We need a spraying drone for vineyards: a multirotor that treats one row at a time on slopes too steep for a tractor. We sell through specialist vineyard dealers, about 200 a year, so they must be able to demonstrate it and repair it with ordinary hand tools. Dealers pay us around 11,000 euros, which means parts and labour have to stay under 6,000, with tooling that 200 a year can pay back.

It should carry 3 kg of liquid, weigh no more than 15.5 kg at take-off (our operating permit), and hover 16 minutes at that weight. Growers already use hollow-cone tips to ISO 10625, size 02, at 3 bar; we want two of them, at least 1 m apart. Nobody should be able to overload it when filling. For rinsing they'll put about 10 litres in on the ground, so the tank's supports must take 100 N there. Our other payloads hang on two 12 mm rails, 155 mm apart, and this aircraft must have them too. Dealers post spare batteries, so none may exceed 100 Wh.

It takes off from headlands that slope up to 15 degrees, and must stay under 1.9 m across when ready to fly. Packed without tools, it has to fit 1.4 by 0.65 by 0.85 m in a pickup. It must follow a row within 10 cm and keep its height over the slope. If a motor quits, it should still come down under control. Copper and sulphur mist will get everywhere. We assemble in house and have a few CNC machines; around us are foundries, sheet-metal and plastics firms, composite and rubber shops, printing bureaus, platers and electronics assemblers.

## Design

**What 15.5 kg in the air asks for**

At take-off the rotors carry 15.5 × 9.81 = 152 N. With 3 kg of liquid, the aircraft itself may weigh 12.5 kg. Two size 02 tips pass 0.8 L/min each at 3 bar, so a load lasts 3 / 1.6 = 1.9 minutes. A battery set therefore serves several refills, and filling must be quick. On the ground the worst cases are a brimful tank (100 N) and a landing in which one leg takes all 152 N.

**Six rotors, 21 inches each**

Four rotors would be cheapest, but the loss of one ends in a crash. Eight add two more motors, controllers and arms to a tight mass and cost. With six, a failed rotor's opposite can be throttled back, and it spins the other way, so the remaining four stay balanced in torque. At an estimated 50 N each they give 200 N against 152 N.

Hover power falls as the propeller's diameter grows: I estimate 1,900 W at 21 inches and about 1,995 W at 20. A charge that lasts 16 minutes with the first lasts 15.2 with the second. Larger ones add about 75 mm of spread per inch and load the arms more. With the motors on a 1,133 mm circle, neighbouring propellers pass nearly 30 mm apart.

**600 Wh in parcels that can be posted**

Sixteen minutes at 1,900 W takes 507 Wh. One large battery breaks the 100 Wh rule, and five small ones hold too little. Six packs of 22.2 V × 4.5 Ah = 99.9 Wh give 600 Wh, of which the hover uses 85 %. Two in series and three in parallel make 44.4 V, so hover draws 43 A instead of 86 A at 22.2 V. The packs slide in between the arms, each held by two squeeze latches. The middle of the hub stays free for the distribution board.

**Arms that thrust holds open**

Arms that swing sideways would hit the packs, so they fold down 90 degrees. The pin lies 22 mm below the arm's axis, and lift presses the root's flat face against its bracket. The hand lever then only holds the arm's own weight on the ground.

Full lift gives 50 N × 0.408 m = 20 N m at the hinge. It is taken by contact 28 to 35 mm above the pin, so the pin sees up to 730 N: 19 MPa in double shear at 4.96 mm. The carbon tube, 25 mm outside and 23 mm inside, carries 18 N m at the socket's mouth. Its section modulus is 435 mm³, so that is 42 MPa. A polyurethane washer on each side of the root brakes the fall of an unlocked arm.

**Direct drive, and where its margin is thin**

A 130 rpm/V outrunner turns the propeller without gears. If 50 N needs 5,100 rpm, hover's 25 N needs about 3,630 rpm. At 83 % of 317 W that is 0.69 N m, against a rating of 0.7. Full lift needs about 1.4 N m, against a peak of 1.5. Two 688 bearings carry the shaft, and a shoulder above the lower one takes the lift. The speed controller sits under the motor in a moulded pod, with the aluminium lid as its heat sink.

The blades fold on 8 mm posts. At full speed each pulls an estimated 850 N, which is 20 MPa in shear on a post drilled 3 mm. The hub is 7075 aluminium.

**A hub of two thin plates**

A moulded hub would need a very large tool for 200 a year, and carbon plates cost more than the budget likes. Two 6061 sheets, 1.52 and 2.28 mm thick and 54 mm apart, are routed without tooling. Six milled brackets join them and turn each arm's 20 N m into a pair of 378 N forces in the sheets. The bridge, tray and cradle are phenolic laminate.

**A tank that stops at three litres**

The hub stands 82 mm above the tank, so nobody could pour from a can into a top filler. The tank is filled at a spout on its back, whose axis lies 18 mm behind the rear pack's face. On level ground the spout's rim lies at the 3 L mark, and more runs over. The tank is rotationally moulded HDPE with 3 mm walls, a process whose tool suits 200 a year. It hangs from the two payload rails and rests on a cradle.

If the cradle takes the whole 100 N and shares it evenly, each of its four supports carries 25 N. The 12 mm boom then sees 25 × 126 = 3,150 N mm, or 36 MPa.

**One pump for each tip**

A single pump feeding both tips would hide a blocked one. Two bought 24 V diaphragm pumps each feed one tip through a pressure sensor, and a small driver trims their speed. The tips are 1,172 mm apart, almost under the axes of the two side rotors, whose downwash carries the drops into the canopy.

**Standing on a headland**

Retracting legs would add drives, and boom and cradle need a fixed frame to hang on, so four fixed carbon tubes splay 20 degrees onto two skids. One leg taking 152 N bends by 152 × sin 20° × 426 mm = 22 N m at its mount, or 103 MPa in the 18 by 16 mm tube. Braces share this in practice.

**Finding the row**

Motor currents disturb a compass, so two RTK antennas, 314 mm apart, also give the heading. Three receivers stand on folding masts. A radar altimeter ahead of one front leg looks down past boom and skids.

**Moulds for sixes, powder for pairs**

Pods, root sockets, levers and battery bays are needed 1,200 times a year, so they are moulded in glass-filled nylon, with draft. Where the tube must fit, the seats are milled afterwards. Eighteen kinds of bracket, needed 200 to 800 times, are printed in nylon powder and need no tools. Their slit collars have nut traps, so one M3 screw closes each round its tube. The cover is moulded in ASA at only 200 a year; its tool is the slowest to pay back.

**Wires through a hinge**

Two power leads and a signal lead run down each arm. Their slack hangs in a loop between two bays, a saddle under the deck guides it, and a rubber grip in the tube's root takes the pull. Hoses are 8 mm polyurethane in push fittings, and the two that lead to the tips are tied along the boom.

**Building and repairing it**

Brackets, driver box, converter, board and leg mounts go on the lower plate first. Tank, rails, legs, cradle, boom and pumps follow. The finished arms are pinned, then the top plate comes down with the bays already under it. Leads are plugged in through a 108 mm hatch, which the avionics tray closes. Cover, masts, antenna bridge, propellers and packs come last. To change an arm, a dealer takes out the packs, takes off bridge, cover and tray, pulls the plugs, and lifts off levers and top plate with the bays, because a bay stands in the hinge pin's way.

**Check against the brief**

- Payload and take-off mass: 12.5 + 3 = 15.5 kg by estimate, with nothing in reserve and the tank's load cells not yet counted; to be weighed with them.
- Hover: 16 minutes by estimate, to be tested. Motor temperature needs the same test, since hover torque sits at the rating.
- Tips: size 02, 1,172 mm apart where 1,000 is the least, met. 3 bar is to be tested.
- Overfilling: missed, since the spout limits the load only on level ground. With the tail uphill on 15 degrees, the rim stands 208 × tan 15° = 56 mm higher against the tank's middle, and more than 3 L fits in. A hose put through the top rinsing caps could also overfill the tank. Before release, load cells, which the model still lacks, must weigh the tank and keep the motors from starting above 3 kg of liquid. Where they go has still to be worked out: hangers and cradle share the tank's weight, so cells in only one of them would read too little. Their own mass has to be saved elsewhere, as the take-off mass has no reserve.
- Rinsing load, 100 N: met in the boom, which sees 36 MPa, or 50 × 126 = 6,300 N mm and 72 MPa if it takes the whole load, where carbon tube bears several hundred; the printed supports and the cradle plate are to be tested.
- Rails: 12 mm, 155 mm apart, met.
- Batteries: 99.9 Wh of the 100 allowed, met.
- Slope: met for standing. Even with all the mass at deck height, it tips at atan(232 / 520) = 24 degrees. Taking off at a lean of 15 degrees is to be tested.
- Open width: about 1,650 mm against 1,900, met.
- Packed size: about 1,245 by 540 by 733 mm without tools, against 1,400 by 650 by 850, met. The boom doesn't fold and sets the width.
- Row and height keeping: to be tested.
- Motor failure: lift suffices, but a controlled descent isn't shown. With the opposite rotor stopped, the other four can't turn the aircraft without tilting it, so the flight controller must give up the heading to stay level, or the rotors' directions must change. The four motors then give about 1 N m each against a rating of 0.7; how long they bear that must be worked out against the time to land, and larger motors fitted if it is too short. Control and motor heat are then to be tested.
- Mist: the screws are stainless, but the motors are open and their bearings only shielded, and varnish on the boards isn't in the model yet. Varnish, with the sockets masked, sealed bearings and a coating for the windings must be specified before release. To be tested.
- Dealer repair: met for whole arms, legs and pumps, which come off with hand tools. But a leg is glued into its skid tee and must be changed with it, and changing an arm means lifting off the top plate, which is slow work.
- Cost: not costed. Parts and labour have yet to be added up against 6,000 euros, and the tools against 200 aircraft a year. Sheet-metal plates, fixed legs, printed brackets and bought pumps serve it.

There is no separate stop button on the aircraft. The pilot's stick command stops the motors. The button on any pack cuts all six packs, but it lies inside the ring of propellers and may be pressed only when they stand still.

design.py (build123d, millimetres) builds the pieces and their assembly, and ends with product, the parts list, where each made piece names the folder of its shop programs. Its other words: bodies: what moves as one, the first standing still; joins: how the copies of a body hold; joints: a tree, each at 0 in the pose drawn; stops: copies that meet at the end of a range; followers: pushed along until they touch; cables: drawn only; order: each copy with the way it comes from, and how far; show: about six seconds of the product at work; bends: pressed aside as the other moves; limbs: a latch, tab or flap that bends as part of its piece; carries: the load of its use; yearly: how many are made in a year; spec: the ratings, loads, sizes and flows of such a product; drives: what moves each axis; tools: tool points with their payload; balances: it walks, flies, swims or balances. Part 1 of 4:

FILE: design.py
"""Vineyard spraying hexacopter: a folding six-rotor airframe with RTK heads, on fixed legs, with tank, two pumps and a boom."""
import functools
import math

from build123d import *


# Hub. The nose points to -y; arms 1 to 6 stand at 0, 60 ... 300 degrees, the battery bays between them.
ARMS = 6
DECK = 520                          # top of the top plate above the floor
TOP_T, LOWER_T = 1.52, 2.28
HUB_H = 54                          # between the plates
FLOOR = DECK - TOP_T - HUB_H
BELLY = FLOOR - LOWER_T
ROOT_R, ROOT_Z = 160, 505           # where an arm's axis leaves the hub
TOP_FLAT, TOP_NOTCH, TOP_LOBE = 144, 39, 25
TOP_R = ROOT_R - 0.5                # an arm stops on its bracket, clear of the plate's edge
LOWER_R, LOWER_HALF = 158, 46
LOWER_SCALLOP = (150, 16)           # in the edge under each pack: radius, half width
HATCH_D = 108                       # under the cover: the way to the distribution board's plugs and fuses
BELLY_WINDOW = (109, 52, 54)        # under each pack: radius, length, width
GUIDE_R, GUIDE = 127.5, (12, 19, 5)     # a saddle under the deck guides each arm's leads; its clear width and height and its base
CLEAR_M3, PILOT, SMALL_PILOT = 3.4, 2.3, 1.7
CLINCH_HOLE = 4.2                   # self-clinching nuts and standoffs
DRAFT = 1

# Arm hinge and lock
TILT = 7
PIN_AT = (2, -22)                   # in the arm: along, up
PIN_D, PIN_HEAD, PIN_HEAD_H = 5, 8, 1.5
PIN_GROOVE, PIN_GROOVE_W = 4, 0.75  # for a DIN 6799 clip
FOLD = 90
TAIL_R, TAIL_HALF = 6, 13.9
# A washer on each side of the tail brakes the falling arm with 2.3 N m; its weight gives 1.75. Bore, free and squeezed thickness
BRAKE_BORE, BRAKE_T, BRAKE_GAP = 8, 2, 1.5
HEEL_L, HEEL_HALF = 17.5, 8         # from the pin; the folded arm lies on it
BRACKET_L, BRACKET_HALF, WINDOW_HALF, WINDOW_R, LINTEL = 20, 20, 14, 4.2, 7
CHEEK_R, CHEEK_FILLET, CHEEK_LEAD = 6.5, 6, 0.5
POST_WINDOW = (11, 28)              # through both sides of the bracket
BRACKET_SCREW, BRACKET_THREAD = (149, 17), 9.5
DOWELS, DOWEL_D, DOWEL_L = [(142.5, 17), (155.5, 17)], 2, 6
LOWER_DOWELS, DOWEL_PLAY = DOWELS[:1], (0.1, 0.4)   # the lower plate locates each bracket, and the top plate's holes take up what is left
REAM_UNDER = 0.02                   # seats of dowels and plunger
LEVER_R, LEVER_OPEN = 144, 145
LEVER_TAIL, LEVER_REACH, LEVER_H, LEVER_SKIRT, LEVER_HUB = 13, 23, 17, (2.2, 9.5), 7
LEVER_PIN, LEVER_GRIP, WAVE_GAP = 4, 8, 0.6         # a 4 x 8 shoulder screw
LEVER_SHOULDER = LEVER_GRIP - TOP_T
# A spring plunger in each bracket is the lever's detent and its stop; heights from the deck
PLUNGER_X, PLUNGER_D, PLUNGER_L, PLUNGER_TOP = 10, 4, 9, 2
BALL_D, BALL_STROKE, BALL_PRELOAD = 3, 0.9, 0.1
LUG_T, LUG_TOP, LUG_HALF, LIP_PRELOAD = 4.1, 526, 8, 0.04
FLANGE_L, FLANGE_HALF, FLANGE_SIDE = 7, 16.5, 6     # the socket's collar under the lug
TUBE_D = 25
TUBE_BORE, TUBE_SEAT = 23, 25.1
SOCKET_RIVET, POD_RIVET, RIVET_LEAN, RIVET_HOLE = 15, -57, 60, 3.3      # they clock the tube and take its twist; lean from below
SLEEVE_D, SOCKET_L, SOCKET_END = 31, 44, 5
CLAMP_Z, CLAMP_LOW, CLAMP_HALF, SLIT = -18.5, -22.5, 3.75, 1.5
NUT_TRAP, NUT_SINK, NUT_RIB = 5.8, 1.6, 1.5             # across flats, depth, rib; they keep the clamps' nuts from turning
SOCKET_SCREWS, SOCKET_SLIT, SOCKET_LUG = (27.5, 38.5), 20, 22

# Motor pod
WHEELBASE = 1133
ARM_L = (WHEELBASE / 2 - ROOT_R) / math.cos(math.radians(TILT))
POD_D, POD_TOP, POD_LOW = 72, 9, -13
POD_ROOF, POD_WALL = 3, 2.4
POD_STEPS, POD_STEP = (1.5, 3, 4.5), 0.2
LIMITER_D, LIMITER_FLANGE = 4.5, (8, 0.5)               # steel sleeves take the motor screws' preload off the nylon
POD_MOUTH, POD_NECK, POD_THROAT, POD_SCREW = -75, -48, -30, -67
TUBE_L = ARM_L + POD_NECK - SOCKET_END
LENS_W, LENS_R = 12, POD_D / 2 - POD_WALL - 0.5
LID_D, LID_T, LID_SCREW = 66.6, 1.21, 28
ESC_D, ESC_FLAT, BOARD_T, ESC_GAP = 66, 30.7, 1.6, 2    # the flat clears the lens
ESC_Z = POD_LOW + LID_T + ESC_GAP
PHASE_SLOT = (-23, 6, 15)                               # x, width, length
PHASE_LEADS, PHASE_LEAD_D = (-4.5, 0, 4.5), 2           # along the slot
PHASE_PADS = [(-11, y) for y in (-13, 0, 13)]
FEED_PAD = (-23.5, 5.5)                                 # plus; minus is its twin
SIGNAL_PAD = (-28, 0)
WIRE_HOLES = (3, 2.5)                                   # feed, phase

# Motor: a 6010 outrunner; heights from the pod's top
BELL_D, BELL_TOP, BELL_UNDER = 67, 29, 23.5
BASE_D, BASE_T, BASE_PILOT, MOTOR_PCD = 62, 4.5, 21, 32
BASE_BOSS, BASE_RIM = 39, 2                                         # the flange is thick only round its screws
STATOR_D, STATOR_BORE, STATOR_Z, STACK, SLOTS = 60, 22, 9.5, 10, 24
MAGNETS, MAGNET_T, AIR_GAP = 28, 2, 0.3
YOKE_BORE = STATOR_D + 2 * (AIR_GAP + MAGNET_T)
YOKE_Z, SPIGOT_Z = (5, 23), 20.2
SHAFT_D, SHAFT_SEAT, SHAFT_PRESS, SHAFT_HEAD, SHAFT_TOP = 8, 7.99, 8.02, 10, 32
BEARING_D, BEARING_W, BEARING_Z = 16, 5, (-2, 17)                   # 688
BEARING_SEAT, BEARING_SLIP = 15.99, 16.02                           # N7 below, where the lift bears on the shoulder; G7 above, on a wave washer
TOWER_TOP = BEARING_Z[1] + BEARING_W
BELL_VENTS, VENT_R, SPOKE_W, BELL_GROOVES = 6, (12.5, 30), 5, (25, 26.5)

# Folding propeller, 21 x 7 inch
PROP_PITCH = 178
PIVOT_R, HUB_SCREW, HUB_T, HUB_HALF, HUB_END = 20, 8, 5, 12, 9
POST_D, PILLAR_D, ROOT_D, ROOT_T, SHIM_T, CAP_T = 8, 7, 22, 5.6, 0.5, 3.04
HUB_TOP = HUB_T + SHIM_T + ROOT_T + WAVE_GAP
BLADE_Z = HUB_T + SHIM_T + ROOT_T / 2
BLADE_FOLD = 122
# from the pivot: station, leading edge, trailing edge, thickness, lands at nose and tail, share of the pitch; the tail is as thin as the mould fills
BLADE_ROWS = [(2, 8, -8, 4.4, 2.8, 2.8, 0), (10, 8, -8, 4.4, 2.8, 2.8, 0), (19, 8.6, -8.8, 4.3, 1.8, 2.2, 0.05), (32, 12, -15, 4.2, 0.6, 1.1, 0.4),
              (50, 16, -27, 4, 0.2, 0.8, 0.9), (70, 17, -30, 3.8, 0.2, 0.8, 1), (100, 16.5, -25, 3.4, 0.2, 0.8, 1), (140, 14, -19, 2.8, 0.2, 0.8, 1),
              (185, 11, -14, 2.2, 0.2, 0.8, 1), (222, 8, -11, 1.7, 0.2, 0.8, 1), (246, 3.5, -8, 1.3, 0.2, 0.8, 1)]
BLADE_SECTION = [(0, 0), (0.02, 0.41), (0.07, 0.69), (0.16, 0.91), (0.3, 1), (0.55, 0.85), (0.8, 0.45), (1, 0)]     # share of the chord, and of the thickness

# Battery bay and pack; x runs out from the hub's centre
# The inner corners are cut off to leave 14 mm between two bays for an arm's leads; the walls close in on the pack and centre it
BAY_OUTSIDE = [(74, 33.5), (79, 37.3), (141, 38), (144, 42), (163, 42), (169, 50.5), (177, 50.5)]
BAY_INSIDE = [(76.5, 32.4), (79.8, 34.8), (142, 35.4), (145, 39.5), (164.3, 39.5), (170.3, 48), (173.8, 48), (173.8, 45.3), (175.2, 45.3), (177, 47)]
BAY_RAIL, BAY_RAIL_W, BAY_RAIL_PLAY = 20, 1.4, 0.2      # two rails under the roof keep the pack down
BAY_ROOF, BAY_RIB, BAY_RIB_H, BAY_BOSS = 2, 1.1, 3, (6.4, 11)
BAY_ROUND, BAY_CORNER, BARB_ROUND = 1, 3, 0.5           # inside and outside the walls' corners, and beside a pack's barb
BAY_SCREWS = [(105, 49), (130, 39.5)]
BAY_RIBS = (149.5, 154, 158.5, 163, 167.5, 172)
BAY_PAD, BAY_PAD_AT = (10.6, 12), (158.5, 31)
BAY_NOTCH = (1.5, 22)               # for a fingertip, in both sides of the mouth: depth, height
BAY_WINDOW = (106, 46, 32)          # in the roof, under the top plate: radius, length, width
PACK_X = (80, 172, 174, 190)        # inner end, flange, seam, face
PACK_W, PACK_H, PACK_WALL, PACK_NOSE, FACE_W = 71, 51, 1.5, 2.5, 90
PACK_DRAFT = 0.5                    # a pack lies on its drafted underside, nose down by so much
PACK_Z = FLOOR + PACK_H / 2
FACE_T, FACE_LIP, FACE_NOTCH = 2.5, 4, 26               # front plate, its finger lip, and the height of the thumb notches
FACE_ROUND, LIP_ROUND = 0.8, 0.6                        # in the face's corners, and behind its lip
TONGUE_Y, TONGUE, TONGUE_PLAY = 20, (10, 1.4, 2), 0.1   # four tongues find the shell: width, thickness, length
# A latch arm on each side of the shell, from its root outward; its square barb stands behind the bay's rib until the thumb pad is squeezed
LATCH = [(145.5, 34.5), (148.5, 39), (165, 39.2), (168.5, 43.8), (173.5, 47.6), (174, 47.6), (174, 44.9), (190, 44.7), (190, 42.8), (169.5, 42.2), (165.4, 37.1), (150, 36.8), (149, 34.5)]
LATCH_ROOT, LATCH_H, LATCH_SWING = (149.5, 38), 14, 5.5
# A pack goes so much past its latched place before it meets the plug; a foam buffer pushes it back onto its barbs
OVERTRAVEL, BUFFER, BUFFER_UP = 1, (44, 14, 5), 35
PLUG_X, PLUG_W, PLUG_H, PLUG_PEG = 66, 28, 18, (70, 8)
SOCKET_FACE, SOCKET_UP = (22, 11), 11                   # the pack's socket, and its middle over the pack's underside
# across, thickness, height, length: plus and minus, then CAN high, CAN low, wake line and their ground, which mate last
CONTACTS = [*[(y, 1.2, 8, 9) for y in (-7, 7)], *[(y, 0.6, 5, 7) for y in (-3.6, -1.2, 1.2, 3.6)]]
PACK_BUTTON = (26, 2, 10)           # across, up, diameter
PACK_LAMPS = [8 - 10 * k for k in range(4)]
FILM, FILM_R, FILM_Y, FILM_SINK = (63, 17, 0.25), 4, 2.8, 0.3       # seals the button and the lamps' windows

# Boards and avionics
PDB_D, STANDOFF_L, PDB_POSTS, CENTRE_HOLE = 112, 12, 33, 14
PDB_Z = BELLY + STANDOFF_L
# plug and socket: length, width, socket's height, height when mated, radius on the board, headings
CONNECTORS = {"Power": (15.7, 8.2, 12, 24, 44, range(0, 360, 30)),          # XT60: arms and packs in turn
              "Accessory": (10.2, 5.2, 10, 18, 25, (30, 90)),               # XT30: power module, spray converter
              "Signal": (5.9, 4.5, 6, 8, 27, range(0, 360, 60)),            # JST PH, 2 ways
              "Data": (9.9, 4.5, 6, 8, 33, range(45, 360, 60)),             # JST PH, 4 ways: the packs' data link
              "Controller": (21.9, 4.5, 6, 8, 18, (210,))}                  # JST PH, 10 ways
POLES = {"Power": (3.6, 4.5), "Accessory": (2.5, 1.8)}      # half the pins' pitch, and their holes
POLE = POLES["Power"][0]
AVIONICS = {"Flight controller": (64, 42, 19.5), "Inertial unit": (26.5, 34, 20), "Power module": (51, 34, 13.5), "Radio": (68, 48, 21)}
IMU_X, PMU_Y, RADIO_Y = 62, 41, -50
# The avionics stand on a tray, which shuts the hatch on a foam gasket and keeps them off the wet deck
TRAY, TRAY_T, TRAY_GAP, TRAY_SCREW = [(36, -77), (54, -54), (78, -20), (78, 20), (54, 54), (30, 62)], 2, 2, 48
GASKET_W, GASKET_T = 5, 3
ENTRY_X, ENTRY_SLOT = 41.5, (32, 8)
ENTRY_LEADS = {"antenna": (-12, 1.8), "belly": (5, 2), "board": (12, 3)}    # along the slot, diameter
BOX, BOX_Y, BOX_WALL, BOX_SCREW, FLANGE_T = (76, 58, 25), -44, 1.6, 43, 3
DRIVER, DRIVER_SCREW, DRIVER_POST = (68, 50), (30, (8, -21)), 4
CONVERTER, CONVERTER_Y, CONVERTER_SCREW = (70, 58, 24), 45, 41
TERMINALS, TERMINAL_Y = {"sensor 2": -27.5, "pump 2": -16.5, "signal": -5.5, "supply": 5.5, "pump 1": 16.5, "sensor 1": 27.5}, 19

# Cover: each facet's heading, reach at the deck and lean
COVER_FACETS = [(90, 92, 3), (41, 93, 3), (0, 103, 3), (-37, 108, 3), (-90, 133, 3),
                (90, 101, 45), (41, 101, 43), (0, 116, 55), (-37, 120, 51), (-90, 175, 69)]
COVER_H, COVER_WALL, COVER_ROUND = 44, 1.6, 3
COVER_FILLET = 0.8                  # where walls meet inside
COVER_WELLS, WELL_RIM, COVER_SEAT = [(94, 0), (46.5, 79.5)], 18.5, 2
NOSE_LUG = (12, -119.5)             # two in the mouth hold the nose down
# The intake scoop and the side of the nose, then the mouth between the nose's horns: in plan, on the deck
SCOOP, SCOOP_LEAN = [(125, -15), (103, -24.5), (89, -33), (56.5, -76), (55, -86), (38, -118), (35, -150), (125, -150)], 12
MOUTH = [(-30, -150), (-22, -115), (22, -115), (30, -150)]
REAR_VENTS, SIDE_VENTS, VENT_W = (7, 5.4), (5, 6.5), 2.8    # count, pitch
REAR_VENT_Y, SIDE_VENT_AT, SIDE_VENT_Z = (67, 87), (91, -11), (6.5, 25.5)
SHUT_LEAN, SHUT_FLARE = 6, 10       # the mould's halves meet aslant in each side vent, whose edges flare from there
TROUGH_Z, BAFFLE = 14.5, (56, 63, 11)   # the rear vents' floor drains outward; a baffle stands before their openings: width, y, lower edge
COVER_PANEL = (30, 6, 0.5)
COVER_NOTCHES, NOTCH_W = [(79, 51, 41), (-79, 51, 139), (0, -115, -90)], 10

# Receiver masts and RTK bridge; heights from the deck
FRONT_MAST, MAST_PIVOT, MAST_FOLD, TONGUE_R, TONGUE_T = 134, 22, 85, 5.5, 6     # a mast folds until its puck lies over a bay
FORK_HALF, FOOT_T, FOOT_OFFSET = 7, 4, 2        # a mast stands inboard of its screws, clear of the lock lever
FORK_TURN = 5       # the fork is turned outward on its sole, so that a lock lever swings past the folded puck
FRICTION_T, FRICTION_GAP = 1, 0.75  # a rubber washer each side of a tongue, free and as squeezed
MAST_REST, KNUCKLE_R, BOLT_SINK = (17, 22), 6, 1.2      # the cradle in which a folded mast lies; the pivot bolt's head is trapped
MAST_D, MAST_ROD, MAST_SLEEVE, MAST_TIE = 6, (33, 143), (57, 87), 112
PUCK_D, PUCK_Z = 61, (146, 158)
BRIDGE, BRIDGE_T, BRIDGE_Z, BRIDGE_SCREW = (204, 76), 2, 78, (98, 6)
BRIDGE_WINDOWS = [(0, 52, 46), (-68, 38, 46)]       # x, length, width
WHIP_AT, WHIP_D, WHIP_L, WHIP_HOLE = (94, 28), 8, 105, 6.5      # the correction radio's antenna, on an SMA bulkhead
STAND_X, STAND_T, STAND_HALF = 106, 5, 20
STRUT_D, STRUT_AT, STRUT_LEAN, STRUT_L = 5, (108.5, 17, 62), 9, 117
HEAD_X, HEAD_D, HEAD_Z, HEAD_SCREW = 157, 72, (182, 213), 12
RTK_BOX, RTK_SCREW = (90, 62, 24), 35
LINK_X, LINK_PIVOT, LINK_L, LINK_W, LINK_FOLD = 168, -27, 66, 20, 93
COAX_X, COAX_HOLE, PUCK_LEAD, HEAD_LEAD = 150, 5, 12, 12    # where the leads leave an arm, a puck and an RTK head

# Landing gear
SKID_X, SKID_Z, SKID_D, SKID_L, CUSHION_L = 266, 13, 15.875, 460, 40        # 5/8 inch tube
LEG_Y, LEG_D, SPLAY = 100, 18, 20
MOUNT_W, MOUNT_X, MOUNT_BOSS, MOUNT_BORE = 22, 66, 23, (16, 52)
MOUNT_THREAD, LEG_SINK = 9, 6.8
MOUNT_WINDOW = [(75, -3), (103, -3), (103, -10.5), (96, -14), (99, -26.5), (88.5, -26.5), (88.5, -10), (75, -10)]
LUG_W, LUG_DROP = 11, 12.5          # the rail's lug is narrower from so far under the plate
LEG_BOLT, LEG_BOLT_HOLE = 34, 3.1   # down the leg from the lower plate
MOUNT_SCREWS = [(x, y) for x in (71, 108) for y in (-6.5, 6.5)]
ROD_D = 12                          # rails, braces, cross tube and boom
RAIL_X, RAIL_Z, RAIL_L = 77.5, 440, 240     # the usual payload rails: 12 mm tubes, 155 apart
BRACE_Z, CROSS_GAP, CROSS_Y, TEE_STOP = 189, 14, 56, 12
COLLAR_WALL, COLLAR_PLAY, COLLAR_EAR = 3, 0.3, 5.5

# Spray kit
TANK_ROWS = [(364, 126, 129, 141), (300, 143, 133, 154), (255, 110, 102, 120), (231, 50, 46, 55)]    # z, half width, half depth, corner
TANK_CORNER, TANK_ROUND, TANK_WALL = 34, 16, 3      # corners, wall and depth
TANK_TOP, TANK_LOW = TANK_ROWS[0][0] + TANK_ROUND, TANK_ROWS[-1][0] - TANK_ROUND
LEVEL_MARKS = [(248, 20), (264.5, 20), (279, 70)]   # height and length: 1, 2 and 3 L, the most that the aircraft may lift
# The tank is filled at a spout on its back, clear of the hub. Its rim lies at the 3 L mark, so that no more can be poured in
SPOUT_Y, SPOUT_HALF, SPOUT_ROUND, SPOUT_FLOOR, SPOUT_BLEND = 208, 35, 8, [(60, 226), (235, 235)], 6     # its floor falls toward the outlet: y, z
SPOUT_HOLE, SPOUT_NECK, SPOUT_CAP, SPOUT_PITCH = 44, 48, 56, 4
NECKS, NECK_HOLE, NECK_D, NECK_H, CAP_D, CAP_PITCH = [(0, -90), (84, -46)], 64, 70, 16, 82, 6
SPOUT_TOP, CAP_VENT = LEVEL_MARKS[-1][0] - NECK_H, 4
HANGER_Y, HANGER_SCREW, INSERT_HOLE, INSERT_H = 35, (60, 30), 12, 3
PORT_Y, OUTLET_Y, OUTLET_HOLE, STEM_D, STEM_Z = -22, 24, 26, 10, (-26, -6)
STRAINER_D, BOWL_THREAD, BOWL_Z = 24, 20, (-8, -16, -27)                # bowl: rim, end of the thread, bottom
COCK_D, COCK_PLUG, COCK_BORE, COCK_SPOUT = 18, 12, 5, 22                # between the outlet and the strainer
CRADLE, CRADLE_T, CRADLE_WINDOW, CRADLE_SCREWS = (176, 126), 2, (56, 70), (-CROSS_Y, 20)
PUMP_X, PUMP_Z, PUMP_HEAD, PUMP_MOTOR, PUMP_PORT, PUMP_L = 76, 172, 50, 38, 37, 82
PUMP_PLUG = (12, 9, 10)             # on the can's end: off the axis, diameter, length
SENSOR_L, SENSOR_X, SENSOR_D, SENSOR_REACH = 34, 10, 16, 40     # the tee on each pump's outlet, and its transducer
BOOM_Z, BOOM_HALF, NOZZLE_X, NOZZLE_INLET = BRACE_Z - CROSS_GAP, 576, 586, 18
HOSE_D, HOSE_BORE, HOSE_GRIP, TEE_HALF = 8, 6, 16, 28       # an 8 mm push-in fitting takes 16 mm of hose
HOSE_BESIDE, TIES = (-46.7, 171), (300, 440)
LEG_TIES, PUMP_LEAD_D, SENSOR_LEAD_D, PUCK_LEAD_D = (360, 250), 4, 2.5, 2.5
RADAR_Z, RADAR_AT, RADAR = 400, (-175, -170), (70, 76, 34)  # ahead of the legs: 13 degrees round its beam's axis are clear

CUT = Mode.SUBTRACT
UP, DOWN = (0, 0, 1), (0, 0, -1)
STAND_UP = (Align.CENTER, Align.CENTER, Align.MIN)
HANG = (Align.CENTER, Align.CENTER, Align.MAX)


def sin(a):
    return math.sin(math.radians(a))


def cos(a):
    return math.cos(math.radians(a))


def tan(a):
    return math.tan(math.radians(a))


def swung(point, angle):
    return point[0] * cos(angle) - point[1] * sin(angle), point[0] * sin(angle) + point[1] * cos(angle)


def both(points):
    """Each point and its twin across the x axis."""
    return [(x, side * y) for x, y in points for side in (1, -1)]


def around(points, start=0):
    """The points of one sixth of the hub, in all six."""
    return [swung(p, start + 60 * k) for k in range(ARMS) for p in points]


def closed(half):
    """An outline that is symmetric about the x axis."""
    return [*[(x, -y) for x, y in half], *reversed(half)]


def leg_x(z):
    return SKID_X - (z - SKID_Z) * tan(SPLAY)


HINGE_X, HINGE_DZ = swung(PIN_AT, TILT)
HINGE_Z = ROOT_Z + HINGE_DZ
HEEL_START = (TAIL_R * cos(TILT) - HINGE_X) / sin(TILT)
SILL = HINGE_Z - FLOOR - TAIL_R * sin(TILT) - HEEL_START * cos(TILT)        # the folded arm's heel lies flat on its face
PLUG_UP = SOCKET_UP - (PACK_X[1] - PACK_X[0]) * tan(PACK_DRAFT)
MAST_R, MAST_SCREW = swung((BAY_SCREWS[0][0], -BAY_SCREWS[0][1]), 30)       # mast feet and RTK stands share the bays' screws
WELLS, NOSE_LUGS = ([(side * x, y) for x, y in points for side in (1, -1)] for points in (COVER_WELLS, [NOSE_LUG]))
COVER_SCREWS = WELLS + NOSE_LUGS
TRAY_SCREWS = both([(TRAY_SCREW, TRAY_SCREW), (-TRAY_SCREW, TRAY_SCREW)])
DECK_NUTS = COVER_SCREWS + TRAY_SCREWS + [(side * MAST_SCREW, -FRONT_MAST - FOOT_OFFSET) for side in (1, -1)]
PDB_SCREWS = around([(PDB_POSTS, 0)], 15)
MOTOR_SCREWS = [swung((MOTOR_PCD / 2, 0), 45 + 90 * k) for k in range(4)]
LEG_SCREWS = [(sx * x, sy * LEG_Y + y) for sx in (1, -1) for sy in (1, -1) for x, y in MOUNT_SCREWS]
BOX_SCREWS = [(side * BOX_SCREW, BOX_Y) for side in (1, -1)]
CONVERTER_SCREWS = [(side * CONVERTER_SCREW, CONVERTER_Y) for side in (1, -1)]
DRIVER_SCREWS = [(side * DRIVER_SCREW[0], y) for side in (1, -1) for y in DRIVER_SCREW[1]]
BRIDGE_SCREWS = both([BRIDGE_SCREW, (-BRIDGE_SCREW[0], BRIDGE_SCREW[1])])
INSERTS = [(side * HANGER_SCREW[0], HANGER_Y + way * HANGER_SCREW[1]) for side in (1, -1) for way in (1, -1)]
LEG_L = (BELLY - SKID_Z) / cos(SPLAY) - MOUNT_BORE[0] - TEE_STOP


# Features that many pieces share

def outline(points, plane=Plane.XY, radius=0):
    clockwise = sum(a[0] * b[1] - a[1] * b[0] for a, b in zip(points, [*points[1:], points[0]])) < 0
    with BuildSketch(plane) as sketch:
        Polygon(*(reversed(points) if clockwise else points), align=None)
        if radius:
            fillet(sketch.vertices(), radius)
    return sketch.sketch


def discs(points, d, plane=Plane.XY):
    with BuildSketch(plane) as sketch:
        with Locations(*points):
            Circle(d / 2)
    return sketch.sketch


def oblong(length, width, radius, plane=Plane.XY, at=(0, 0)):
    with BuildSketch(plane) as sketch:
        with Locations(at):
            RectangleRounded(length, width, radius) if radius else Rectangle(length, width)
    return sketch.sketch


def level(z):
    return Plane.XY.offset(z)


def across(x):
    return Plane.YZ.offset(x)


def lathe(section, plane=Plane.XY, mode=Mode.ADD):
    """Revolves a half section of (radius, height) about the plane's normal."""
    side = Plane(plane.origin, x_dir=plane.x_dir, z_dir=-plane.y_dir)
    revolve(outline(section, side), Axis(plane.origin, plane.z_dir), mode=mode)


def peg(d, start, end, mode=Mode.ADD, taper=0):
    way = Vector(end) - Vector(start)
    extrude(discs([(0, 0)], d, Plane(start, z_dir=way)), amount=way.length, taper=taper, mode=mode)


def seat(d, mouth, way, depth, lead=0.5):
    """A blind bore with a lead-in."""
    lathe([(0, 0), (d / 2 + lead, 0), (d / 2, lead), (d / 2, depth), (0, depth)], Plane(mouth, z_dir=way), CUT)


def tapped(d, core, mouth, way, depth):
    """A blind thread, with the tap drill running on under it."""
    lathe([(0, 0), (d / 2, 0), (d / 2, depth), (core / 2, depth), (core / 2, depth + 2), (0, depth + 2)], Plane(mouth, z_dir=way), CUT)


def ear_x(d):
    return d / 2 + COLLAR_EAR


def collar(d, length, plane):
    """The ring and ears of a slit collar: the tube lies along the plane's normal, the ears along its x."""
    extrude(discs([(0, 0)], d + COLLAR_PLAY + 2 * COLLAR_WALL, plane), amount=length / 2, both=True)
    ears = Plane(plane.origin, x_dir=plane.x_dir, z_dir=plane.y_dir)
    extrude(oblong(14, 10, 4, ears, (ear_x(d) - 2.5, 0)), amount=CLAMP_HALF + NUT_SINK, both=True)


def ear_hole(d, plane):
    """The screw's hole through a collar's ears, with a trap for the nut on either side."""
    for side in (1, -1):
        face = Plane(plane.from_local_coords((ear_x(d), side * CLAMP_HALF, 0)), x_dir=plane.z_dir, z_dir=plane.y_dir * side)
        with BuildSketch(face) as trap:
            RegularPolygon(NUT_TRAP / 2, 6, major_radius=False)
        extrude(trap.sketch, amount=4, mode=CUT)
        extrude(discs([(0, 0)], CLEAR_M3, face), amount=-CLAMP_HALF, mode=CUT)


def open_collar(d, length, plane):
    """Its bore with lead-ins, its slit and its screw hole."""
    r, z = (d + COLLAR_PLAY) / 2, length / 2
    lathe([(0, -z - 3), (r + 0.5, -z - 3), (r + 0.5, -z), (r, 0.5 - z), (r, z - 0.5), (r + 0.5, z), (r + 0.5, z + 3), (0, z + 3)], plane, CUT)
    extrude(oblong(r + 12, SLIT, 0, plane, (r / 2 + 6, 0)), amount=z + 3, both=True, mode=CUT)
    ear_hole(d, plane)


# Hub

def make_top_plate():
    notch = swung((TOP_FLAT, -TOP_NOTCH), 30)
    with BuildPart() as plate:
        extrude(outline(around([(notch[0], -notch[1]), (TOP_R, -TOP_LOBE), (TOP_R, TOP_LOBE), notch]), radius=4), amount=TOP_T)
        for d, points in top_holes().items():
            extrude(discs(points, d), amount=TOP_T, mode=CUT)
        extrude(discs([(0, 0)], HATCH_D), amount=TOP_T, mode=CUT)
    return plate.part


def top_holes():
    return {CLEAR_M3: around([*both([BRACKET_SCREW]), (GUIDE_R, 0)]) + around(both(BAY_SCREWS), 30), DOWEL_D + DOWEL_PLAY[1]: around(both(DOWELS)),
            PLUNGER_D + 0.5: around([(LEVER_R, 0), (LEVER_R + PLUNGER_X, 0)]), CLINCH_HOLE: DECK_NUTS}


def lower_holes():
    return {CLEAR_M3: around(both([BRACKET_SCREW])), DOWEL_D + DOWEL_PLAY[0]: around(both(LOWER_DOWELS)), 3: around(both([PLUG_PEG]), 30),
            CLINCH_HOLE: PDB_SCREWS + BOX_SCREWS + CONVERTER_SCREWS}


def make_avionics_tray():
    with BuildPart() as tray:
        extrude(outline([*TRAY, *[(-x, y) for x, y in reversed(TRAY)]], radius=5), amount=TRAY_T)
        extrude(discs(TRAY_SCREWS, CLEAR_M3), amount=TRAY_T, mode=CUT)
        with BuildSketch():
            with Locations((ENTRY_X, 0), (-ENTRY_X, 0)):
                SlotOverall(*ENTRY_SLOT, rotation=90)
        extrude(amount=TRAY_T, mode=CUT)
    return tray.part


def make_lead_guide():
    """Hangs from its base; the leads enter between its lips."""
    wide, high, base = GUIDE
    half, low = wide / 2, -base - high
    side = [(half + 1.2, 0), (half + 1.2, low - 1.2), (half - 2, low - 1.2), (half - 2, low), (half, low + 1), (half, -base)]
    with BuildPart() as guide:
        extrude(outline([*side, *[(-y, z) for y, z in reversed(side)]], Plane.YZ), amount=2.5, both=True)
        peg(7, (0, 0, 0), (0, 0, -base))
        peg(3, (0, 0, 0), (0, 0, -base), CUT)
    return guide.part


def make_lower_plate():
    scallop = swung((LOWER_SCALLOP[0], -LOWER_SCALLOP[1]), 30)
    with BuildPart() as plate:
        extrude(outline(around([(scallop[0], -scallop[1]), (LOWER_R, -LOWER_HALF), (LOWER_R, LOWER_HALF), scallop]), radius=8), amount=LOWER_T)
        for d, points in lower_holes().items():
            extrude(discs(points, d), amount=LOWER_T, mode=CUT)
        with BuildSketch():
            with PolarLocations(BELLY_WINDOW[0], ARMS, 30):
                RectangleRounded(*BELLY_WINDOW[1:], 8)
            Circle(CENTRE_HOLE / 2)
        extrude(amount=LOWER_T, mode=CUT)
        with Locations(*[(x, y, LOWER_T) for x, y in LEG_SCREWS]):
            CounterSinkHole(CLEAR_M3 / 2, LEG_SINK / 2, counter_sink_angle=90)
    return plate.part


def bracket_side():
    """The hinge bracket seen along its pin."""
    with BuildSketch() as side:
        Rectangle(BRACKET_L, HUB_H, align=(Align.MAX, Align.MIN))
        with Locations((HINGE_X, HINGE_Z - FLOOR)):
            Circle(CHEEK_R)
        fillet([v for v in side.vertices() if abs(v.X) < 0.01 and 0 < v.Y < HUB_H], CHEEK_FILLET)
    return side.sketch


def bracket_window():
    return oblong(2 * WINDOW_HALF, HUB_H - LINTEL - SILL, WINDOW_R, across(0), (0, (HUB_H - LINTEL + SILL) / 2))


def post_window(side):
    return oblong(*POST_WINDOW, WINDOW_R, Plane.XZ.offset(-side * BRACKET_HALF), (-BRACKET_L / 2, HUB_H / 2))


PLUNGER_SEAT, DOWEL_SEAT = PLUNGER_L - PLUNGER_TOP - TOP_T, DOWEL_L - TOP_T + 0.5


def make_hinge_bracket():
    with BuildPart() as bracket:
        extrude(Plane.XZ * bracket_side(), amount=BRACKET_HALF, both=True)
        extrude(oblong(2 * WINDOW_HALF, HUB_H, 0, at=(0, HUB_H / 2), plane=across(0)), amount=BRACKET_L, mode=CUT)
        extrude(bracket_window(), amount=-BRACKET_L, mode=CUT)
        extrude(post_window(1), amount=2 * BRACKET_HALF, mode=CUT)
        lead, start = CHEEK_LEAD, HINGE_X + CHEEK_R - CHEEK_LEAD / tan(30)      # the cheeks' tips lead the brake washers in
        extrude(outline(closed([(start, WINDOW_HALF), (start + 2 * lead / tan(30), WINDOW_HALF + 2 * lead)])), amount=HUB_H, mode=CUT)
        seat(PIN_D, (HINGE_X, BRACKET_HALF, HINGE_Z - FLOOR), (0, -1, 0), 2 * BRACKET_HALF, 0.4)
        for x, y in both([BRACKET_SCREW]):
            tapped(3, 2.5, (x - ROOT_R, y, HUB_H), DOWN, BRACKET_THREAD)
            tapped(3, 2.5, (x - ROOT_R, y, 0), UP, BRACKET_THREAD)
        peg(3, (LEVER_R - ROOT_R, 0, HUB_H), (LEVER_R - ROOT_R, 0, HUB_H - LINTEL), CUT)
        extrude(discs([(LEVER_R + PLUNGER_X - ROOT_R, 0)], PLUNGER_D - REAM_UNDER, level(HUB_H)), amount=-PLUNGER_SEAT, mode=CUT)
        extrude(discs([(x - ROOT_R, y) for x, y in both(DOWELS)], DOWEL_D - REAM_UNDER, level(HUB_H)), amount=-DOWEL_SEAT, mode=CUT)
        extrude(discs([(x - ROOT_R, y) for x, y in both(LOWER_DOWELS)], DOWEL_D - REAM_UNDER), amount=DOWEL_SEAT, mode=CUT)
    return bracket.part


PIN_SHANK, PIN_CLIP = PIN_D - 0.04, 2 * BRACKET_HALF + 0.2
PIN_L = PIN_CLIP + 2.8


def make_hinge_pin():
    r, g = PIN_SHANK / 2, PIN_GROOVE / 2
    with BuildPart() as pin:
        lathe([(0, PIN_HEAD_H), (PIN_HEAD / 2 - 0.3, PIN_HEAD_H), (PIN_HEAD / 2, PIN_HEAD_H - 0.3), (PIN_HEAD / 2, 0), (r, 0), (r, -PIN_CLIP), (g, -PIN_CLIP),
               (g, -PIN_CLIP - PIN_GROOVE_W), (r, -PIN_CLIP - PIN_GROOVE_W), (r, 0.5 - PIN_L), (r - 0.5, -PIN_L), (0, -PIN_L)])
    return pin.part


def lever_body():
    """The lock lever before the lug's track and the detent are taken from its underside."""
    low, high = LEVER_SKIRT
    with BuildPart() as lever:
        with BuildSketch(level(low)):
            Polygon(*closed([(-LEVER_TAIL, 4.4), (-7, 4.6), (-5, LEVER_HUB), (0, LEVER_HUB), (7, 6.4), (LEVER_REACH + 1, 10.8)]), align=None)
            Circle(LEVER_REACH, mode=Mode.INTERSECT)
        extrude(amount=high - low, taper=3)
        extrude(oblong(LEVER_TAIL + LEVER_REACH - 1.6, 7.4, 1, level(high), ((LEVER_REACH - LEVER_TAIL) / 2 - 0.2, 0)), amount=LEVER_H - high, taper=DRAFT)
        peg(9.8, (0, 0, high), (0, 0, LEVER_H), taper=DRAFT)
        # Its foot meets the plunger at both ends of the turn
        post = PLUNGER_D / 2
        with BuildSketch(level(low)):
            Circle(6)
            with Locations((-LEVER_TAIL + 1, 0)):
                Rectangle(LEVER_TAIL, 2 * (PLUNGER_X * sin(LEVER_OPEN) - post), align=(Align.MIN, Align.CENTER))
            with Locations((0, post)):
                Rectangle(PLUNGER_X + 3, 3.4, align=(Align.MIN, Align.MIN))
        extrude(amount=WAVE_GAP - low)
        for x, length, floor in ((-8.2, 5.4, 4.4), (8.6, 6.4, 5), (16.9, 7.4, 8.4)):
            extrude(oblong(length, 4.6, 0.8, level(LEVER_H), (x, 0)), amount=floor - LEVER_H, taper=DRAFT, mode=CUT)
        lathe([(0, LEVER_H), (3.8, LEVER_H), (3.65, LEVER_SHOULDER), (0, LEVER_SHOULDER)], mode=CUT)
    return lever.part


BALL_Z = PLUNGER_TOP + BALL_STROKE - BALL_PRELOAD - BALL_D / 2      # its centre, in the lever's dimple


def make_lock_lever(moulded=False):
    """Its lip presses behind the socket's lug, and it clicks home against its stop; a quarter turn anticlockwise frees the arm."""
    inner, top, low = ROOT_R - LEVER_R, LUG_TOP - DECK + 0.4, LEVER_SKIRT[0]
    lip, apex = inner + LUG_T - LIP_PRELOAD, BALL_Z + BALL_D / 2 / sin(45)
    with BuildPart() as lever:
        add(lever_body())
        lathe([(inner - 0.5, 0), (inner - 0.3, top), (lip, top), (lip + top * tan(0.55), 0)], mode=CUT)
        # A ramp at the lip's leading end draws the arm up, and another presses the ball down
        extrude(outline([swung((lip + out, 0), -a) for out, a in ((-1, 16), (-0.1, 16), (0.9, 31), (-1, 31))]), amount=top, taper=DRAFT, mode=CUT)
        extrude(outline([(-4, low), (-8, low), (-8, low + 1.3)], across(5)), amount=6, mode=CUT)
        lathe([(0, low), (apex - low, low), (0, apex)], Plane((PLUNGER_X, 0, 0)), CUT)
        peg(LEVER_PIN - 0.4 if moulded else LEVER_PIN, (0, 0, 0), (0, 0, LEVER_SHOULDER), CUT)
    return lever.part


def make_plunger():
    """Its top is rolled over the ball; the spring isn't drawn"""
    free, r = BALL_Z + BALL_PRELOAD, BALL_D / 2 + 0.02
    with BuildPart() as body:
        peg(PLUNGER_D, (0, 0, PLUNGER_TOP - PLUNGER_L), (0, 0, PLUNGER_TOP))
        chamfer(body.edges().group_by(Axis.Z)[0], 0.5)
        with BuildSketch(Plane.XZ):
            with Locations((0, free - BALL_STROKE / 2)):
                SlotCenterToCenter(BALL_STROKE, 2 * r, rotation=90)
            split(bisect_by=Plane.YZ)
        revolve(axis=Axis.Z, mode=CUT)
    return body.part


def make_plunger_ball():
    with BuildPart() as ball:
        Sphere(BALL_D / 2)
    return ball.part


def corners(shapes, points):
    """Those of the vertices or upright edges that stand nearest to the points and their twins."""
    return [min(shapes, key=lambda s: math.dist(tuple(s.center())[:2], p)) for p in both(points)]


def bay_plan(z):
    with BuildSketch(level(z)) as plan:
        add(outline(closed(BAY_OUTSIDE)))
        fillet(corners(plan.vertices(), [BAY_OUTSIDE[k] for k in (0, 1, 3, 5)]), BAY_CORNER)
        fillet(corners(plan.vertices(), [BAY_OUTSIDE[k] for k in (2, 4)]), BAY_ROUND)
    return plan.sketch


def bay_room():
    """The pack's room, open below and at the mouth, with its corners rounded."""
    mouth, half = BAY_INSIDE[-1]
    with BuildPart() as room:
        extrude(outline(closed([*BAY_INSIDE, (mouth + 5, half + 5)]), level(-BAY_ROOF)), amount=-HUB_H, taper=-0.5)
        upright = room.edges().filter_by(lambda e: e.bounding_box().size.Z > 1)
        fillet(corners(upright, [BAY_INSIDE[k] for k in (2, 4)]), BAY_CORNER)
        roof = [e for e in room.edges().group_by(Axis.Z)[-1] if e.center().X < BAY_INSIDE[6][0] - 0.1]
        fillet([*roof, *corners(upright, [BAY_INSIDE[k] for k in (0, 1, 3, 5)])], BAY_ROUND)
        fillet(corners(room.edges().filter_by(lambda e: e.bounding_box().size.Z > HUB_H / 2), BAY_INSIDE[6:7]), BARB_ROUND)
    return room.part


def bay_body():
    """The bay's roof and walls, hanging from the top plate."""
    with BuildPart() as bay:
        extrude(bay_plan(0), amount=-BAY_ROOF)
        extrude(bay_plan(-BAY_ROOF), amount=BAY_ROOF - HUB_H, taper=0.5)
        add(bay_room(), mode=CUT)
        extrude(oblong(12, PLUG_W + 0.8, 0, level(-HUB_H), (BAY_OUTSIDE[0][0], 0)), amount=PLUG_H + 0.3, taper=DRAFT, mode=CUT)
    return bay.part


def bay_rail():
    """Rounded at its root; it follows the pack's drafted top, and ramps up at the mouth."""
    start, end = BAY_INSIDE[0][0] - 0.5, BAY_OUTSIDE[-1][0] - 1
    sole = [(x, PACK_H - HUB_H + BAY_RAIL_PLAY - 2 * (PACK_X[1] - x) * tan(PACK_DRAFT)) for x in (start, PACK_X[1])]
    with BuildPart() as rail:
        with BuildSketch(across(start)) as section:
            Rectangle(3 * BAY_RAIL_W, BAY_ROOF, align=(Align.CENTER, Align.MAX))
            Rectangle(BAY_RAIL_W, 3 * BAY_ROOF, align=(Align.CENTER, Align.MAX))
            fillet(section.vertices().sort_by_distance((0, -BAY_ROOF, 0))[:2], BAY_ROUND / 2)
        extrude(amount=end - start)
        extrude(outline([(start, 0), *sole, (end, -BAY_ROOF), (end, 0)], Plane.XZ), amount=BAY_RAIL, both=True, mode=Mode.INTERSECT)
    return rail.part


def pad_pocket():
    """Cores out the pad among the bay's ribs"""
    with BuildPart() as pocket:
        extrude(oblong(BAY_PAD[0] - 3, BAY_PAD[1] - 3, 1, level(-BAY_ROOF), BAY_PAD_AT), amount=BAY_RIB_H, taper=DRAFT)
    return pocket.part


def bay_notch():
    """Across the mouth, level with the thumb pads."""
    deep, high = BAY_NOTCH
    mouth, middle = BAY_OUTSIDE[-1][0], PACK_H / 2 - HUB_H
    with BuildPart() as notch:
        extrude(outline([(x, middle + z) for x, z in closed([(mouth - deep, high / 2 - deep), (mouth + 20, high / 2 + 20)])], Plane.XZ), amount=FACE_W, both=True)
    return notch.part


def make_battery_bay():
    mouth, half = BAY_OUTSIDE[-1]
    with BuildPart() as bay:
        add(bay_body())
        for x, y in both(BAY_SCREWS):
            peg(BAY_BOSS[0], (x, y, 0), (x, y, -BAY_BOSS[1]), taper=DRAFT)
        for x, y in both(BAY_SCREWS[:1]):
            extrude(oblong(2, 12, 0, at=(x, y - math.copysign(6.5, y))), amount=1 - BAY_BOSS[1], taper=DRAFT)
        extrude(discs(both(BAY_SCREWS), PILOT), amount=-BAY_BOSS[1], mode=CUT)
        with Locations(*both([(0, BAY_RAIL)])):
            add(bay_rail())
        extrude(discs(both([(FRONT_MAST + FOOT_OFFSET, MAST_SCREW)]), 7.5), amount=-BAY_ROOF, mode=CUT)     # room for the front mast's nuts
        extrude(oblong(*BAY_WINDOW[1:], 6, at=(BAY_WINDOW[0], 0)), amount=-BAY_ROOF, mode=CUT)
        add(bay_notch(), mode=CUT)
        with BuildSketch() as grid:
            add(bay_plan(0))
            split(bisect_by=across(TOP_FLAT + 1.5))
            rim = grid.sketch
            offset(amount=-BAY_RIB, kind=Kind.INTERSECTION, mode=CUT)
            with Locations(*[(x, 0) for x in BAY_RIBS]):
                Rectangle(BAY_RIB, 2 * half)
            with Locations(*both([(mouth, 13), (mouth, 36)])):
                Rectangle(2 * (mouth - TOP_FLAT), BAY_RIB)
            with Locations(((BAY_RIBS[0] + BAY_RIBS[4]) / 2, 0)):
                Rectangle(BAY_RIBS[4] - BAY_RIBS[0] - BAY_RIB, 26 - BAY_RIB, mode=CUT)      # the number's field
            with Locations(BAY_PAD_AT):
                RectangleRounded(*BAY_PAD, 1.5)
            add(rim, mode=Mode.INTERSECT)
        extrude(amount=BAY_RIB_H)
        add(pad_pocket(), mode=CUT)
    return bay.part


def pack_room():
    """The cells' room in the shell, and the window for their socket."""
    end, _, seam, _ = PACK_X
    with BuildPart() as room:
        extrude(oblong(PACK_W - 2 * PACK_WALL, PACK_H - 2 * PACK_WALL, 2.9, across(seam)), amount=end + PACK_WALL - seam, taper=PACK_DRAFT)
        chamfer(room.faces().sort_by(Axis.X)[0].edges(), PACK_NOSE - 0.9)
        extrude(oblong(SOCKET_FACE[0] + 0.4, SOCKET_FACE[1] + 0.4, 1, across(end), (0, SOCKET_UP - PACK_H / 2)), amount=PACK_WALL)
    return room.part


def pack_front(inset, x):
    """The outline of flange and face, notched on both sides for the latches' thumb pads."""
    with BuildSketch(across(x)) as front:
        RectangleRounded(FACE_W - 2 * inset, PACK_H - 2 * inset, 4 - inset)
        with Locations((FACE_W / 2, 0), (-FACE_W / 2, 0)):
            RectangleRounded(FACE_W - PACK_W + 2 * inset, FACE_NOTCH + 2 * inset, 1 + inset, mode=CUT)
    return front.sketch


def latch_arms(section):
    """What lies in the section, on both sides, drafted each way from the seam."""
    seam, rise = PACK_X[2], tan(3)      # the mould's halves shut on each other along these edges
    with BuildPart() as arms:
        for side in (1, -1):
            extrude(outline([(x, side * y) for x, y in section]), amount=LATCH_H, both=True)
        height = closed([(x, LATCH_H / 2 - abs(x - seam) * rise) for x in (LATCH[0][0], seam, PACK_X[3])])
        extrude(outline(height, Plane.XZ), amount=FACE_W, both=True, mode=Mode.INTERSECT)
    return arms.part


def make_pack_shell():
    end, flange, seam, _ = PACK_X
    with BuildPart() as shell:
        extrude(oblong(PACK_W, PACK_H, 4.5, across(flange)), amount=end - flange, taper=PACK_DRAFT)
        chamfer(shell.faces().sort_by(Axis.X)[0].edges(), PACK_NOSE)
        extrude(pack_front(0, flange), amount=seam - flange)
        add(latch_arms(LATCH))
        add(pack_room(), mode=CUT)
    return shell.part


def face_body():
    _, _, seam, face = PACK_X
    with BuildPart() as cap:
        extrude(pack_front(0, seam), amount=face - FACE_T - seam, taper=-DRAFT)
        with BuildSketch(across(face - FACE_T)):
            with Locations((0, FACE_LIP / 2 - 0.25)):
                RectangleRounded(FACE_W + 2, PACK_H + FACE_LIP + 0.5, 4)
            with Locations((FACE_W / 2 + 1, 0), (-FACE_W / 2 - 1, 0)):
                RectangleRounded(FACE_W - PACK_W + 0.6, FACE_NOTCH - 1.2, 3, mode=CUT)
        extrude(amount=FACE_T)
        fillet(cap.edges().filter_by(Axis.Y).sort_by_distance((face - FACE_T, 0, PACK_H / 2))[0], LIP_ROUND)
        chamfer(cap.faces().sort_by(Axis.X)[-1].edges(), 1.2)
        extrude(oblong(FILM[0] + 0.6, FILM[1] + 0.6, FILM_R + 0.3, across(face), (FILM_Y, PACK_BUTTON[1])), amount=-FILM_SINK, mode=CUT)
        extrude(discs([PACK_BUTTON[:2]], PACK_BUTTON[2] + 0.6, across(face)), amount=-PACK_WALL, mode=CUT)
        for y in PACK_LAMPS:
            extrude(oblong(7, 1.8, 0.6, across(face), (y, PACK_BUTTON[1])), amount=-PACK_WALL, mode=CUT)
    return cap.part


def make_pack_film():
    """Clear and self-adhesive; the button is pressed through it."""
    with BuildPart() as film:
        extrude(oblong(*FILM[:2], FILM_R), amount=FILM[2])
    return film.part


def make_pack_buffer():
    """As it is bought; the latched pack squeezes it by three tenths."""
    with BuildPart() as buffer:
        extrude(oblong(*BUFFER[:2], 0), amount=BUFFER[2])
    return buffer.part

def face_room():
    """The face's hollow, less the pads that carry its tongues, with every corner rounded."""
    _, _, seam, face = PACK_X
    wide, thick, _ = TONGUE
    with BuildPart() as room:
        extrude(pack_front(PACK_WALL, seam), amount=face - PACK_WALL - seam, taper=DRAFT)
        for place in both([(side * TONGUE_Y, PACK_H / 2 - PACK_WALL) for side in (1, -1)]):
            extrude(oblong(wide, 2 * (thick + TONGUE_PLAY), 0.5, across(seam), place), amount=face - seam, taper=-0.5, mode=CUT)
        fillet([e for e in room.edges() if e.center().X > seam + 1 and not e.is_interior], FACE_ROUND)
    return room.part


def make_pack_face():
    wide, thick, length = TONGUE
    z = PACK_H / 2 - PACK_WALL - TONGUE_PLAY - thick / 2
    with BuildPart() as cap:
        add(face_body())
        add(face_room(), mode=CUT)
        for place in both([(-TONGUE_Y, z), (TONGUE_Y, z)]):
            extrude(oblong(wide, thick, 0.5, across(PACK_X[2]), place), amount=-length, taper=0.5)
    return cap.part


def make_cell_block():
    """Six pouch cells with their management board, its button and the pack's socket, whose slots are funnelled; their leaf contacts aren't drawn"""
    end, _, _, face = PACK_X
    up = SOCKET_UP - PACK_H / 2
    with BuildPart() as block:
        extrude(oblong(65, 42, 3, across(end + PACK_WALL)), amount=face - end - 2 * PACK_WALL)
        chamfer(block.faces().sort_by(Axis.X)[0].edges(), 1.5)
        extrude(oblong(*SOCKET_FACE, 1, across(end), (0, up)), amount=PACK_WALL)
        for y, thick, high, length in CONTACTS:
            extrude(oblong(thick + 0.4, high + 0.6, 0, across(end), (y, up)), amount=length + 0.5, mode=CUT)
            extrude(oblong(thick + 1.6, high + 1.8, 0, across(end), (y, up)), amount=1, taper=32, mode=CUT)
        extrude(discs([PACK_BUTTON[:2]], PACK_BUTTON[2], across(face - FILM_SINK)), amount=FILM_SINK - PACK_WALL)
    return block.part


def make_pack_plug():
    face = PACK_X[0] - OVERTRAVEL
    with BuildPart() as plug:
        extrude(oblong(face - PLUG_X, PLUG_W, 1, at=((face + PLUG_X) / 2, 0)), amount=PLUG_H)
        extrude(discs(both([PLUG_PEG]), 3.1), amount=-LOWER_T)
        for y, thick, high, length in CONTACTS:
            extrude(oblong(thick, high, 0, across(face), (y, PLUG_UP)), amount=length)
    return plug.part


def make_distribution_board():
    with BuildPart() as board:
        Cylinder(PDB_D / 2, BOARD_T, align=STAND_UP)
        extrude(discs(PDB_SCREWS, 3.2), amount=BOARD_T, mode=CUT)
        extrude(discs([(0, 0)], CENTRE_HOLE), amount=BOARD_T, mode=CUT)
        for kind, (pole, d) in POLES.items():
            radius, headings = CONNECTORS[kind][4:]
            extrude(discs([swung(p, a) for a in headings for p in both([(radius, pole)])], d), amount=BOARD_T, mode=CUT)
    return board.part


def connector_plan(kind, inset, z):
    """Two cut corners key the plug."""
    length, width = (size / 2 - inset for size in CONNECTORS[kind][:2])
    return outline([(-width, -length), (width, -length), (width, length - width / 2), (width / 2, length), (-width / 2, length), (-width, length - width / 2)], level(z))


def make_socket(kind):
    high = CONNECTORS[kind][2]
    with BuildPart() as socket:
        extrude(connector_plan(kind, 0, 0), amount=high)
        extrude(connector_plan(kind, 0.8, high), amount=-0.6 * high, mode=CUT)
    return socket.part


def make_plug(kind):
    high, mated = CONNECTORS[kind][2:4]
    with BuildPart() as plug:
        extrude(connector_plan(kind, 0, high), amount=mated - high)
        extrude(connector_plan(kind, 0.8, high), amount=-0.6 * high)
    return plug.part


def make_pump_driver():
    with BuildPart() as board:
        extrude(oblong(*DRIVER, 2), amount=BOARD_T)
        extrude(discs(DRIVER_SCREWS, 2.7), amount=BOARD_T, mode=CUT)
    return board.part


def make_driver_box():
    """Open at the top: the lower plate is its lid, and it unscrews from below."""
    length, width, high = BOX
    with BuildPart() as box:
        extrude(oblong(length, width, 4), amount=-high)
        extrude(oblong(2 * BOX_SCREW + 10, 14, 4), amount=-FLANGE_T)
        extrude(oblong(length - 2 * BOX_WALL, width - 2 * BOX_WALL, 2.4), amount=BOX_WALL - high, mode=CUT)
        extrude(discs([(BOX_SCREW, 0), (-BOX_SCREW, 0)], CLEAR_M3), amount=-FLANGE_T, mode=CUT)
        extrude(discs(DRIVER_SCREWS, 5.5, level(BOX_WALL - high)), amount=DRIVER_POST)
        extrude(discs(DRIVER_SCREWS, SMALL_PILOT, level(-high)), amount=BOX_WALL + DRIVER_POST, mode=CUT)
        for x in TERMINALS.values():
            extrude(oblong(6, 34, 2.9, Plane.XZ.offset(-width / 2), (x, 0)), amount=BOX_WALL, mode=CUT)
        peg(3, (0, 0, -high), (0, 0, BOX_WALL - high), CUT)     # drain
    return box.part


def make_converter():
    with BuildPart() as converter:
        extrude(oblong(*CONVERTER[:2], 3), amount=-CONVERTER[2])
        extrude(oblong(2 * CONVERTER_SCREW + 10, 16, 4), amount=-FLANGE_T)
        extrude(discs([(CONVERTER_SCREW, 0), (-CONVERTER_SCREW, 0)], CLEAR_M3), amount=-FLANGE_T, mode=CUT)
    return converter.part


def faceted(inset):
    """The cover's facets, set in by so much."""
    with BuildPart() as block:
        with Locations((0, 0, COVER_H - inset)):
            Box(300, 300, COVER_H + 4 - inset, align=HANG)
        for heading, reach, lean in COVER_FACETS:
            for a in {heading, 180 - heading} if abs(heading) != 90 else {heading}:
                normal = Vector(cos(a) * cos(lean), sin(a) * cos(lean), sin(lean))
                split(bisect_by=Plane(Vector(reach * cos(a), reach * sin(a), 0) - normal * inset, z_dir=normal), keep=Keep.BOTTOM)
    return block.part


def cover_skin(inset):
    """The facets with their edges rounded, less the scoops and the mouth."""
    with BuildPart() as skin:
        add(faceted(COVER_ROUND))
        offset(amount=COVER_ROUND - inset)
        for plan, lean, radius in ((SCOOP, SCOOP_LEAN, 0), ([(-x, y) for x, y in SCOOP], SCOOP_LEAN, 0), (MOUTH, 3, COVER_FILLET)):
            loft([offset(outline(plan, level(z), radius), inset / cos(lean) + z * tan(lean), kind=Kind.INTERSECTION, mode=Mode.PRIVATE) for z in (-8, COVER_H + 1)], mode=CUT)
    return skin.part


def row(count, pitch):
    return [(k - (count - 1) / 2) * pitch for k in range(count)]


def side_vents(way):
    """The outer (1) or inner (-1) half of the slots through both scoops' walls."""
    (reach, middle), (sill, head), heading = SIDE_VENT_AT, SIDE_VENT_Z, COVER_FACETS[3][0]
    z = (sill + head) / 2
    wall = Plane((reach - z * tan(SCOOP_LEAN) - COVER_WALL / 2, 0, z), x_dir=(0, 1, 0), z_dir=(cos(SHUT_LEAN), 0, sin(SHUT_LEAN)))
    with BuildPart() as slots:
        for y in row(*SIDE_VENTS):
            extrude(oblong(VENT_W + 0.4, head - sill, 0, wall, (middle + y, 0)), amount=way * 2.5, taper=-SHUT_FLARE)
        add(slots.part.rotate(Axis.Z, heading), mode=Mode.REPLACE)
        mirror(about=Plane.YZ)
    return slots.part


@functools.cache
def cover_body():
    """The cover as seen from outside: facets, screw wells, vents and the panel on its back."""
    (near, far), (wide, high, proud) = REAR_VENT_Y, COVER_PANEL
    with BuildPart() as cover:
        add(cover_skin(0))
        split(bisect_by=Plane.XY)
        extrude(oblong(wide, 2, 0, at=(0, COVER_FACETS[0][1] + proud - 1)), amount=high, taper=3)
        for x, y in WELLS:
            peg(9, (x, y, 6), (x, y, WELL_RIM), taper=DRAFT)
            lathe([(0, COVER_SEAT), (3.1, COVER_SEAT), (3.4, 24), (0, 24)], Plane((x, y, 0)), CUT)
        for x, y in NOSE_LUGS:
            extrude(oblong(8, 13, 3.9, at=(x, y + 2.5)), amount=COVER_SEAT)
        floor = Plane((0, far, TROUGH_Z), x_dir=(1, 0, 0), z_dir=(0, sin(10), cos(10)))
        for x in row(*REAR_VENTS):
            slot = extrude(oblong(VENT_W + 0.4, far - near, 1.2, level(36), (x, (near + far) / 2)), amount=-26, taper=DRAFT, mode=Mode.PRIVATE)
            add(split(slot, floor, mode=Mode.PRIVATE), mode=CUT)
        add(side_vents(1), mode=CUT)
    return cover.part


@functools.cache
def cover_room():
    """The inside, less the screw wells, the rear vents' troughs, which open at their inner ends, and the baffle; its corners are rounded."""
    (near, far), (wide, baffle, low), half = REAR_VENT_Y, BAFFLE, row(*REAR_VENTS)[-1] + VENT_W / 2 + COVER_WALL
    under = TROUGH_Z - COVER_WALL
    with BuildPart() as room:
        add(cover_skin(COVER_WALL + COVER_FILLET))
        offset(amount=COVER_FILLET)
        for x, y in WELLS:
            lathe([(0, -9), (4.4, -9), (4.9, 30), (0, 30)], Plane((x, y, 0)), CUT)
            if not y:       # the side wells stand free; the rear ones are braced by the wall
                fillet(room.edges(Select.NEW).sort_by(Axis.Z)[-1], COVER_FILLET)
        troughs = extrude(oblong(2 * half, 40, 0, level(under - 1), (0, near + 20)), amount=30, taper=-DRAFT, mode=Mode.PRIVATE)
        troughs = split(troughs, Plane((0, far, under), z_dir=(0, sin(10), cos(10))), mode=Mode.PRIVATE)
        add(split(troughs, Plane((0, near + 2.2, under + 4), z_dir=(0, cos(4), sin(4))), mode=Mode.PRIVATE), mode=CUT)
        fillet(room.edges(Select.NEW), COVER_FILLET)
        extrude(oblong(wide, 1.1, 0, level(low), (0, baffle)), amount=COVER_H - low, taper=-0.6, mode=CUT)
        fillet(room.edges(Select.NEW).sort_by(SortBy.LENGTH)[-2:], COVER_FILLET / 2)
    return room.part


def make_cover():
    """The leads' notches also drain the deck."""
    with BuildPart() as cover:
        add(cover_body())
        add(cover_room(), mode=CUT)
        add(side_vents(-1), mode=CUT)
        extrude(discs(COVER_SCREWS, CLEAR_M3), amount=COVER_SEAT, mode=CUT)
        for x, y, a in COVER_NOTCHES:
            extrude(oblong(12, NOTCH_W, 0, Plane((x, y, 0), x_dir=(cos(a), sin(a), 0), z_dir=UP)), amount=5.5, taper=3, mode=CUT)
    return cover.part


# Arm

def slit_wedge(start, end):
    """A clamp's slit, widening toward the mouth for its core."""
    return outline([(start, -0.55), (end, -0.55 - abs(end - start) * tan(0.6)), (end, 0.55 + abs(end - start) * tan(0.6)), (start, 0.55)])


RIVET_WAY = Vector(0, sin(RIVET_LEAN), -cos(RIVET_LEAN))


def rivet_seat(x):
    return Vector(x, 0, 0) + RIVET_WAY * SLEEVE_D / 2


def nut_ribs(screws):
    return [x + side * (NUT_TRAP + NUT_RIB) / 2 for x in screws for side in (1, -1)]


def socket_bore(moulded):
    """Half section of the root socket's bore; it is moulded with draft, and milled true."""
    r = TUBE_SEAT / 2
    wall = [(r - 0.65, SOCKET_END), (r - 0.15, SOCKET_L - 0.65)] if moulded else [(r, SOCKET_END), (r, SOCKET_L - 0.5)]
    return [(0, -4), (10.4, -4), (10.6, SOCKET_END), *wall, (r + 0.5, SOCKET_L), (0, SOCKET_L)]


STOP_FACE = Plane((0, 0, 0), x_dir=(0, 1, 0), z_dir=(cos(TILT), 0, -sin(TILT)))      # it stands upright on the bracket


def upright(points):
    """Points of the open arm's side view, given level and plumb from the root."""
    return outline([swung(p, -TILT) for p in points], Plane.XZ)
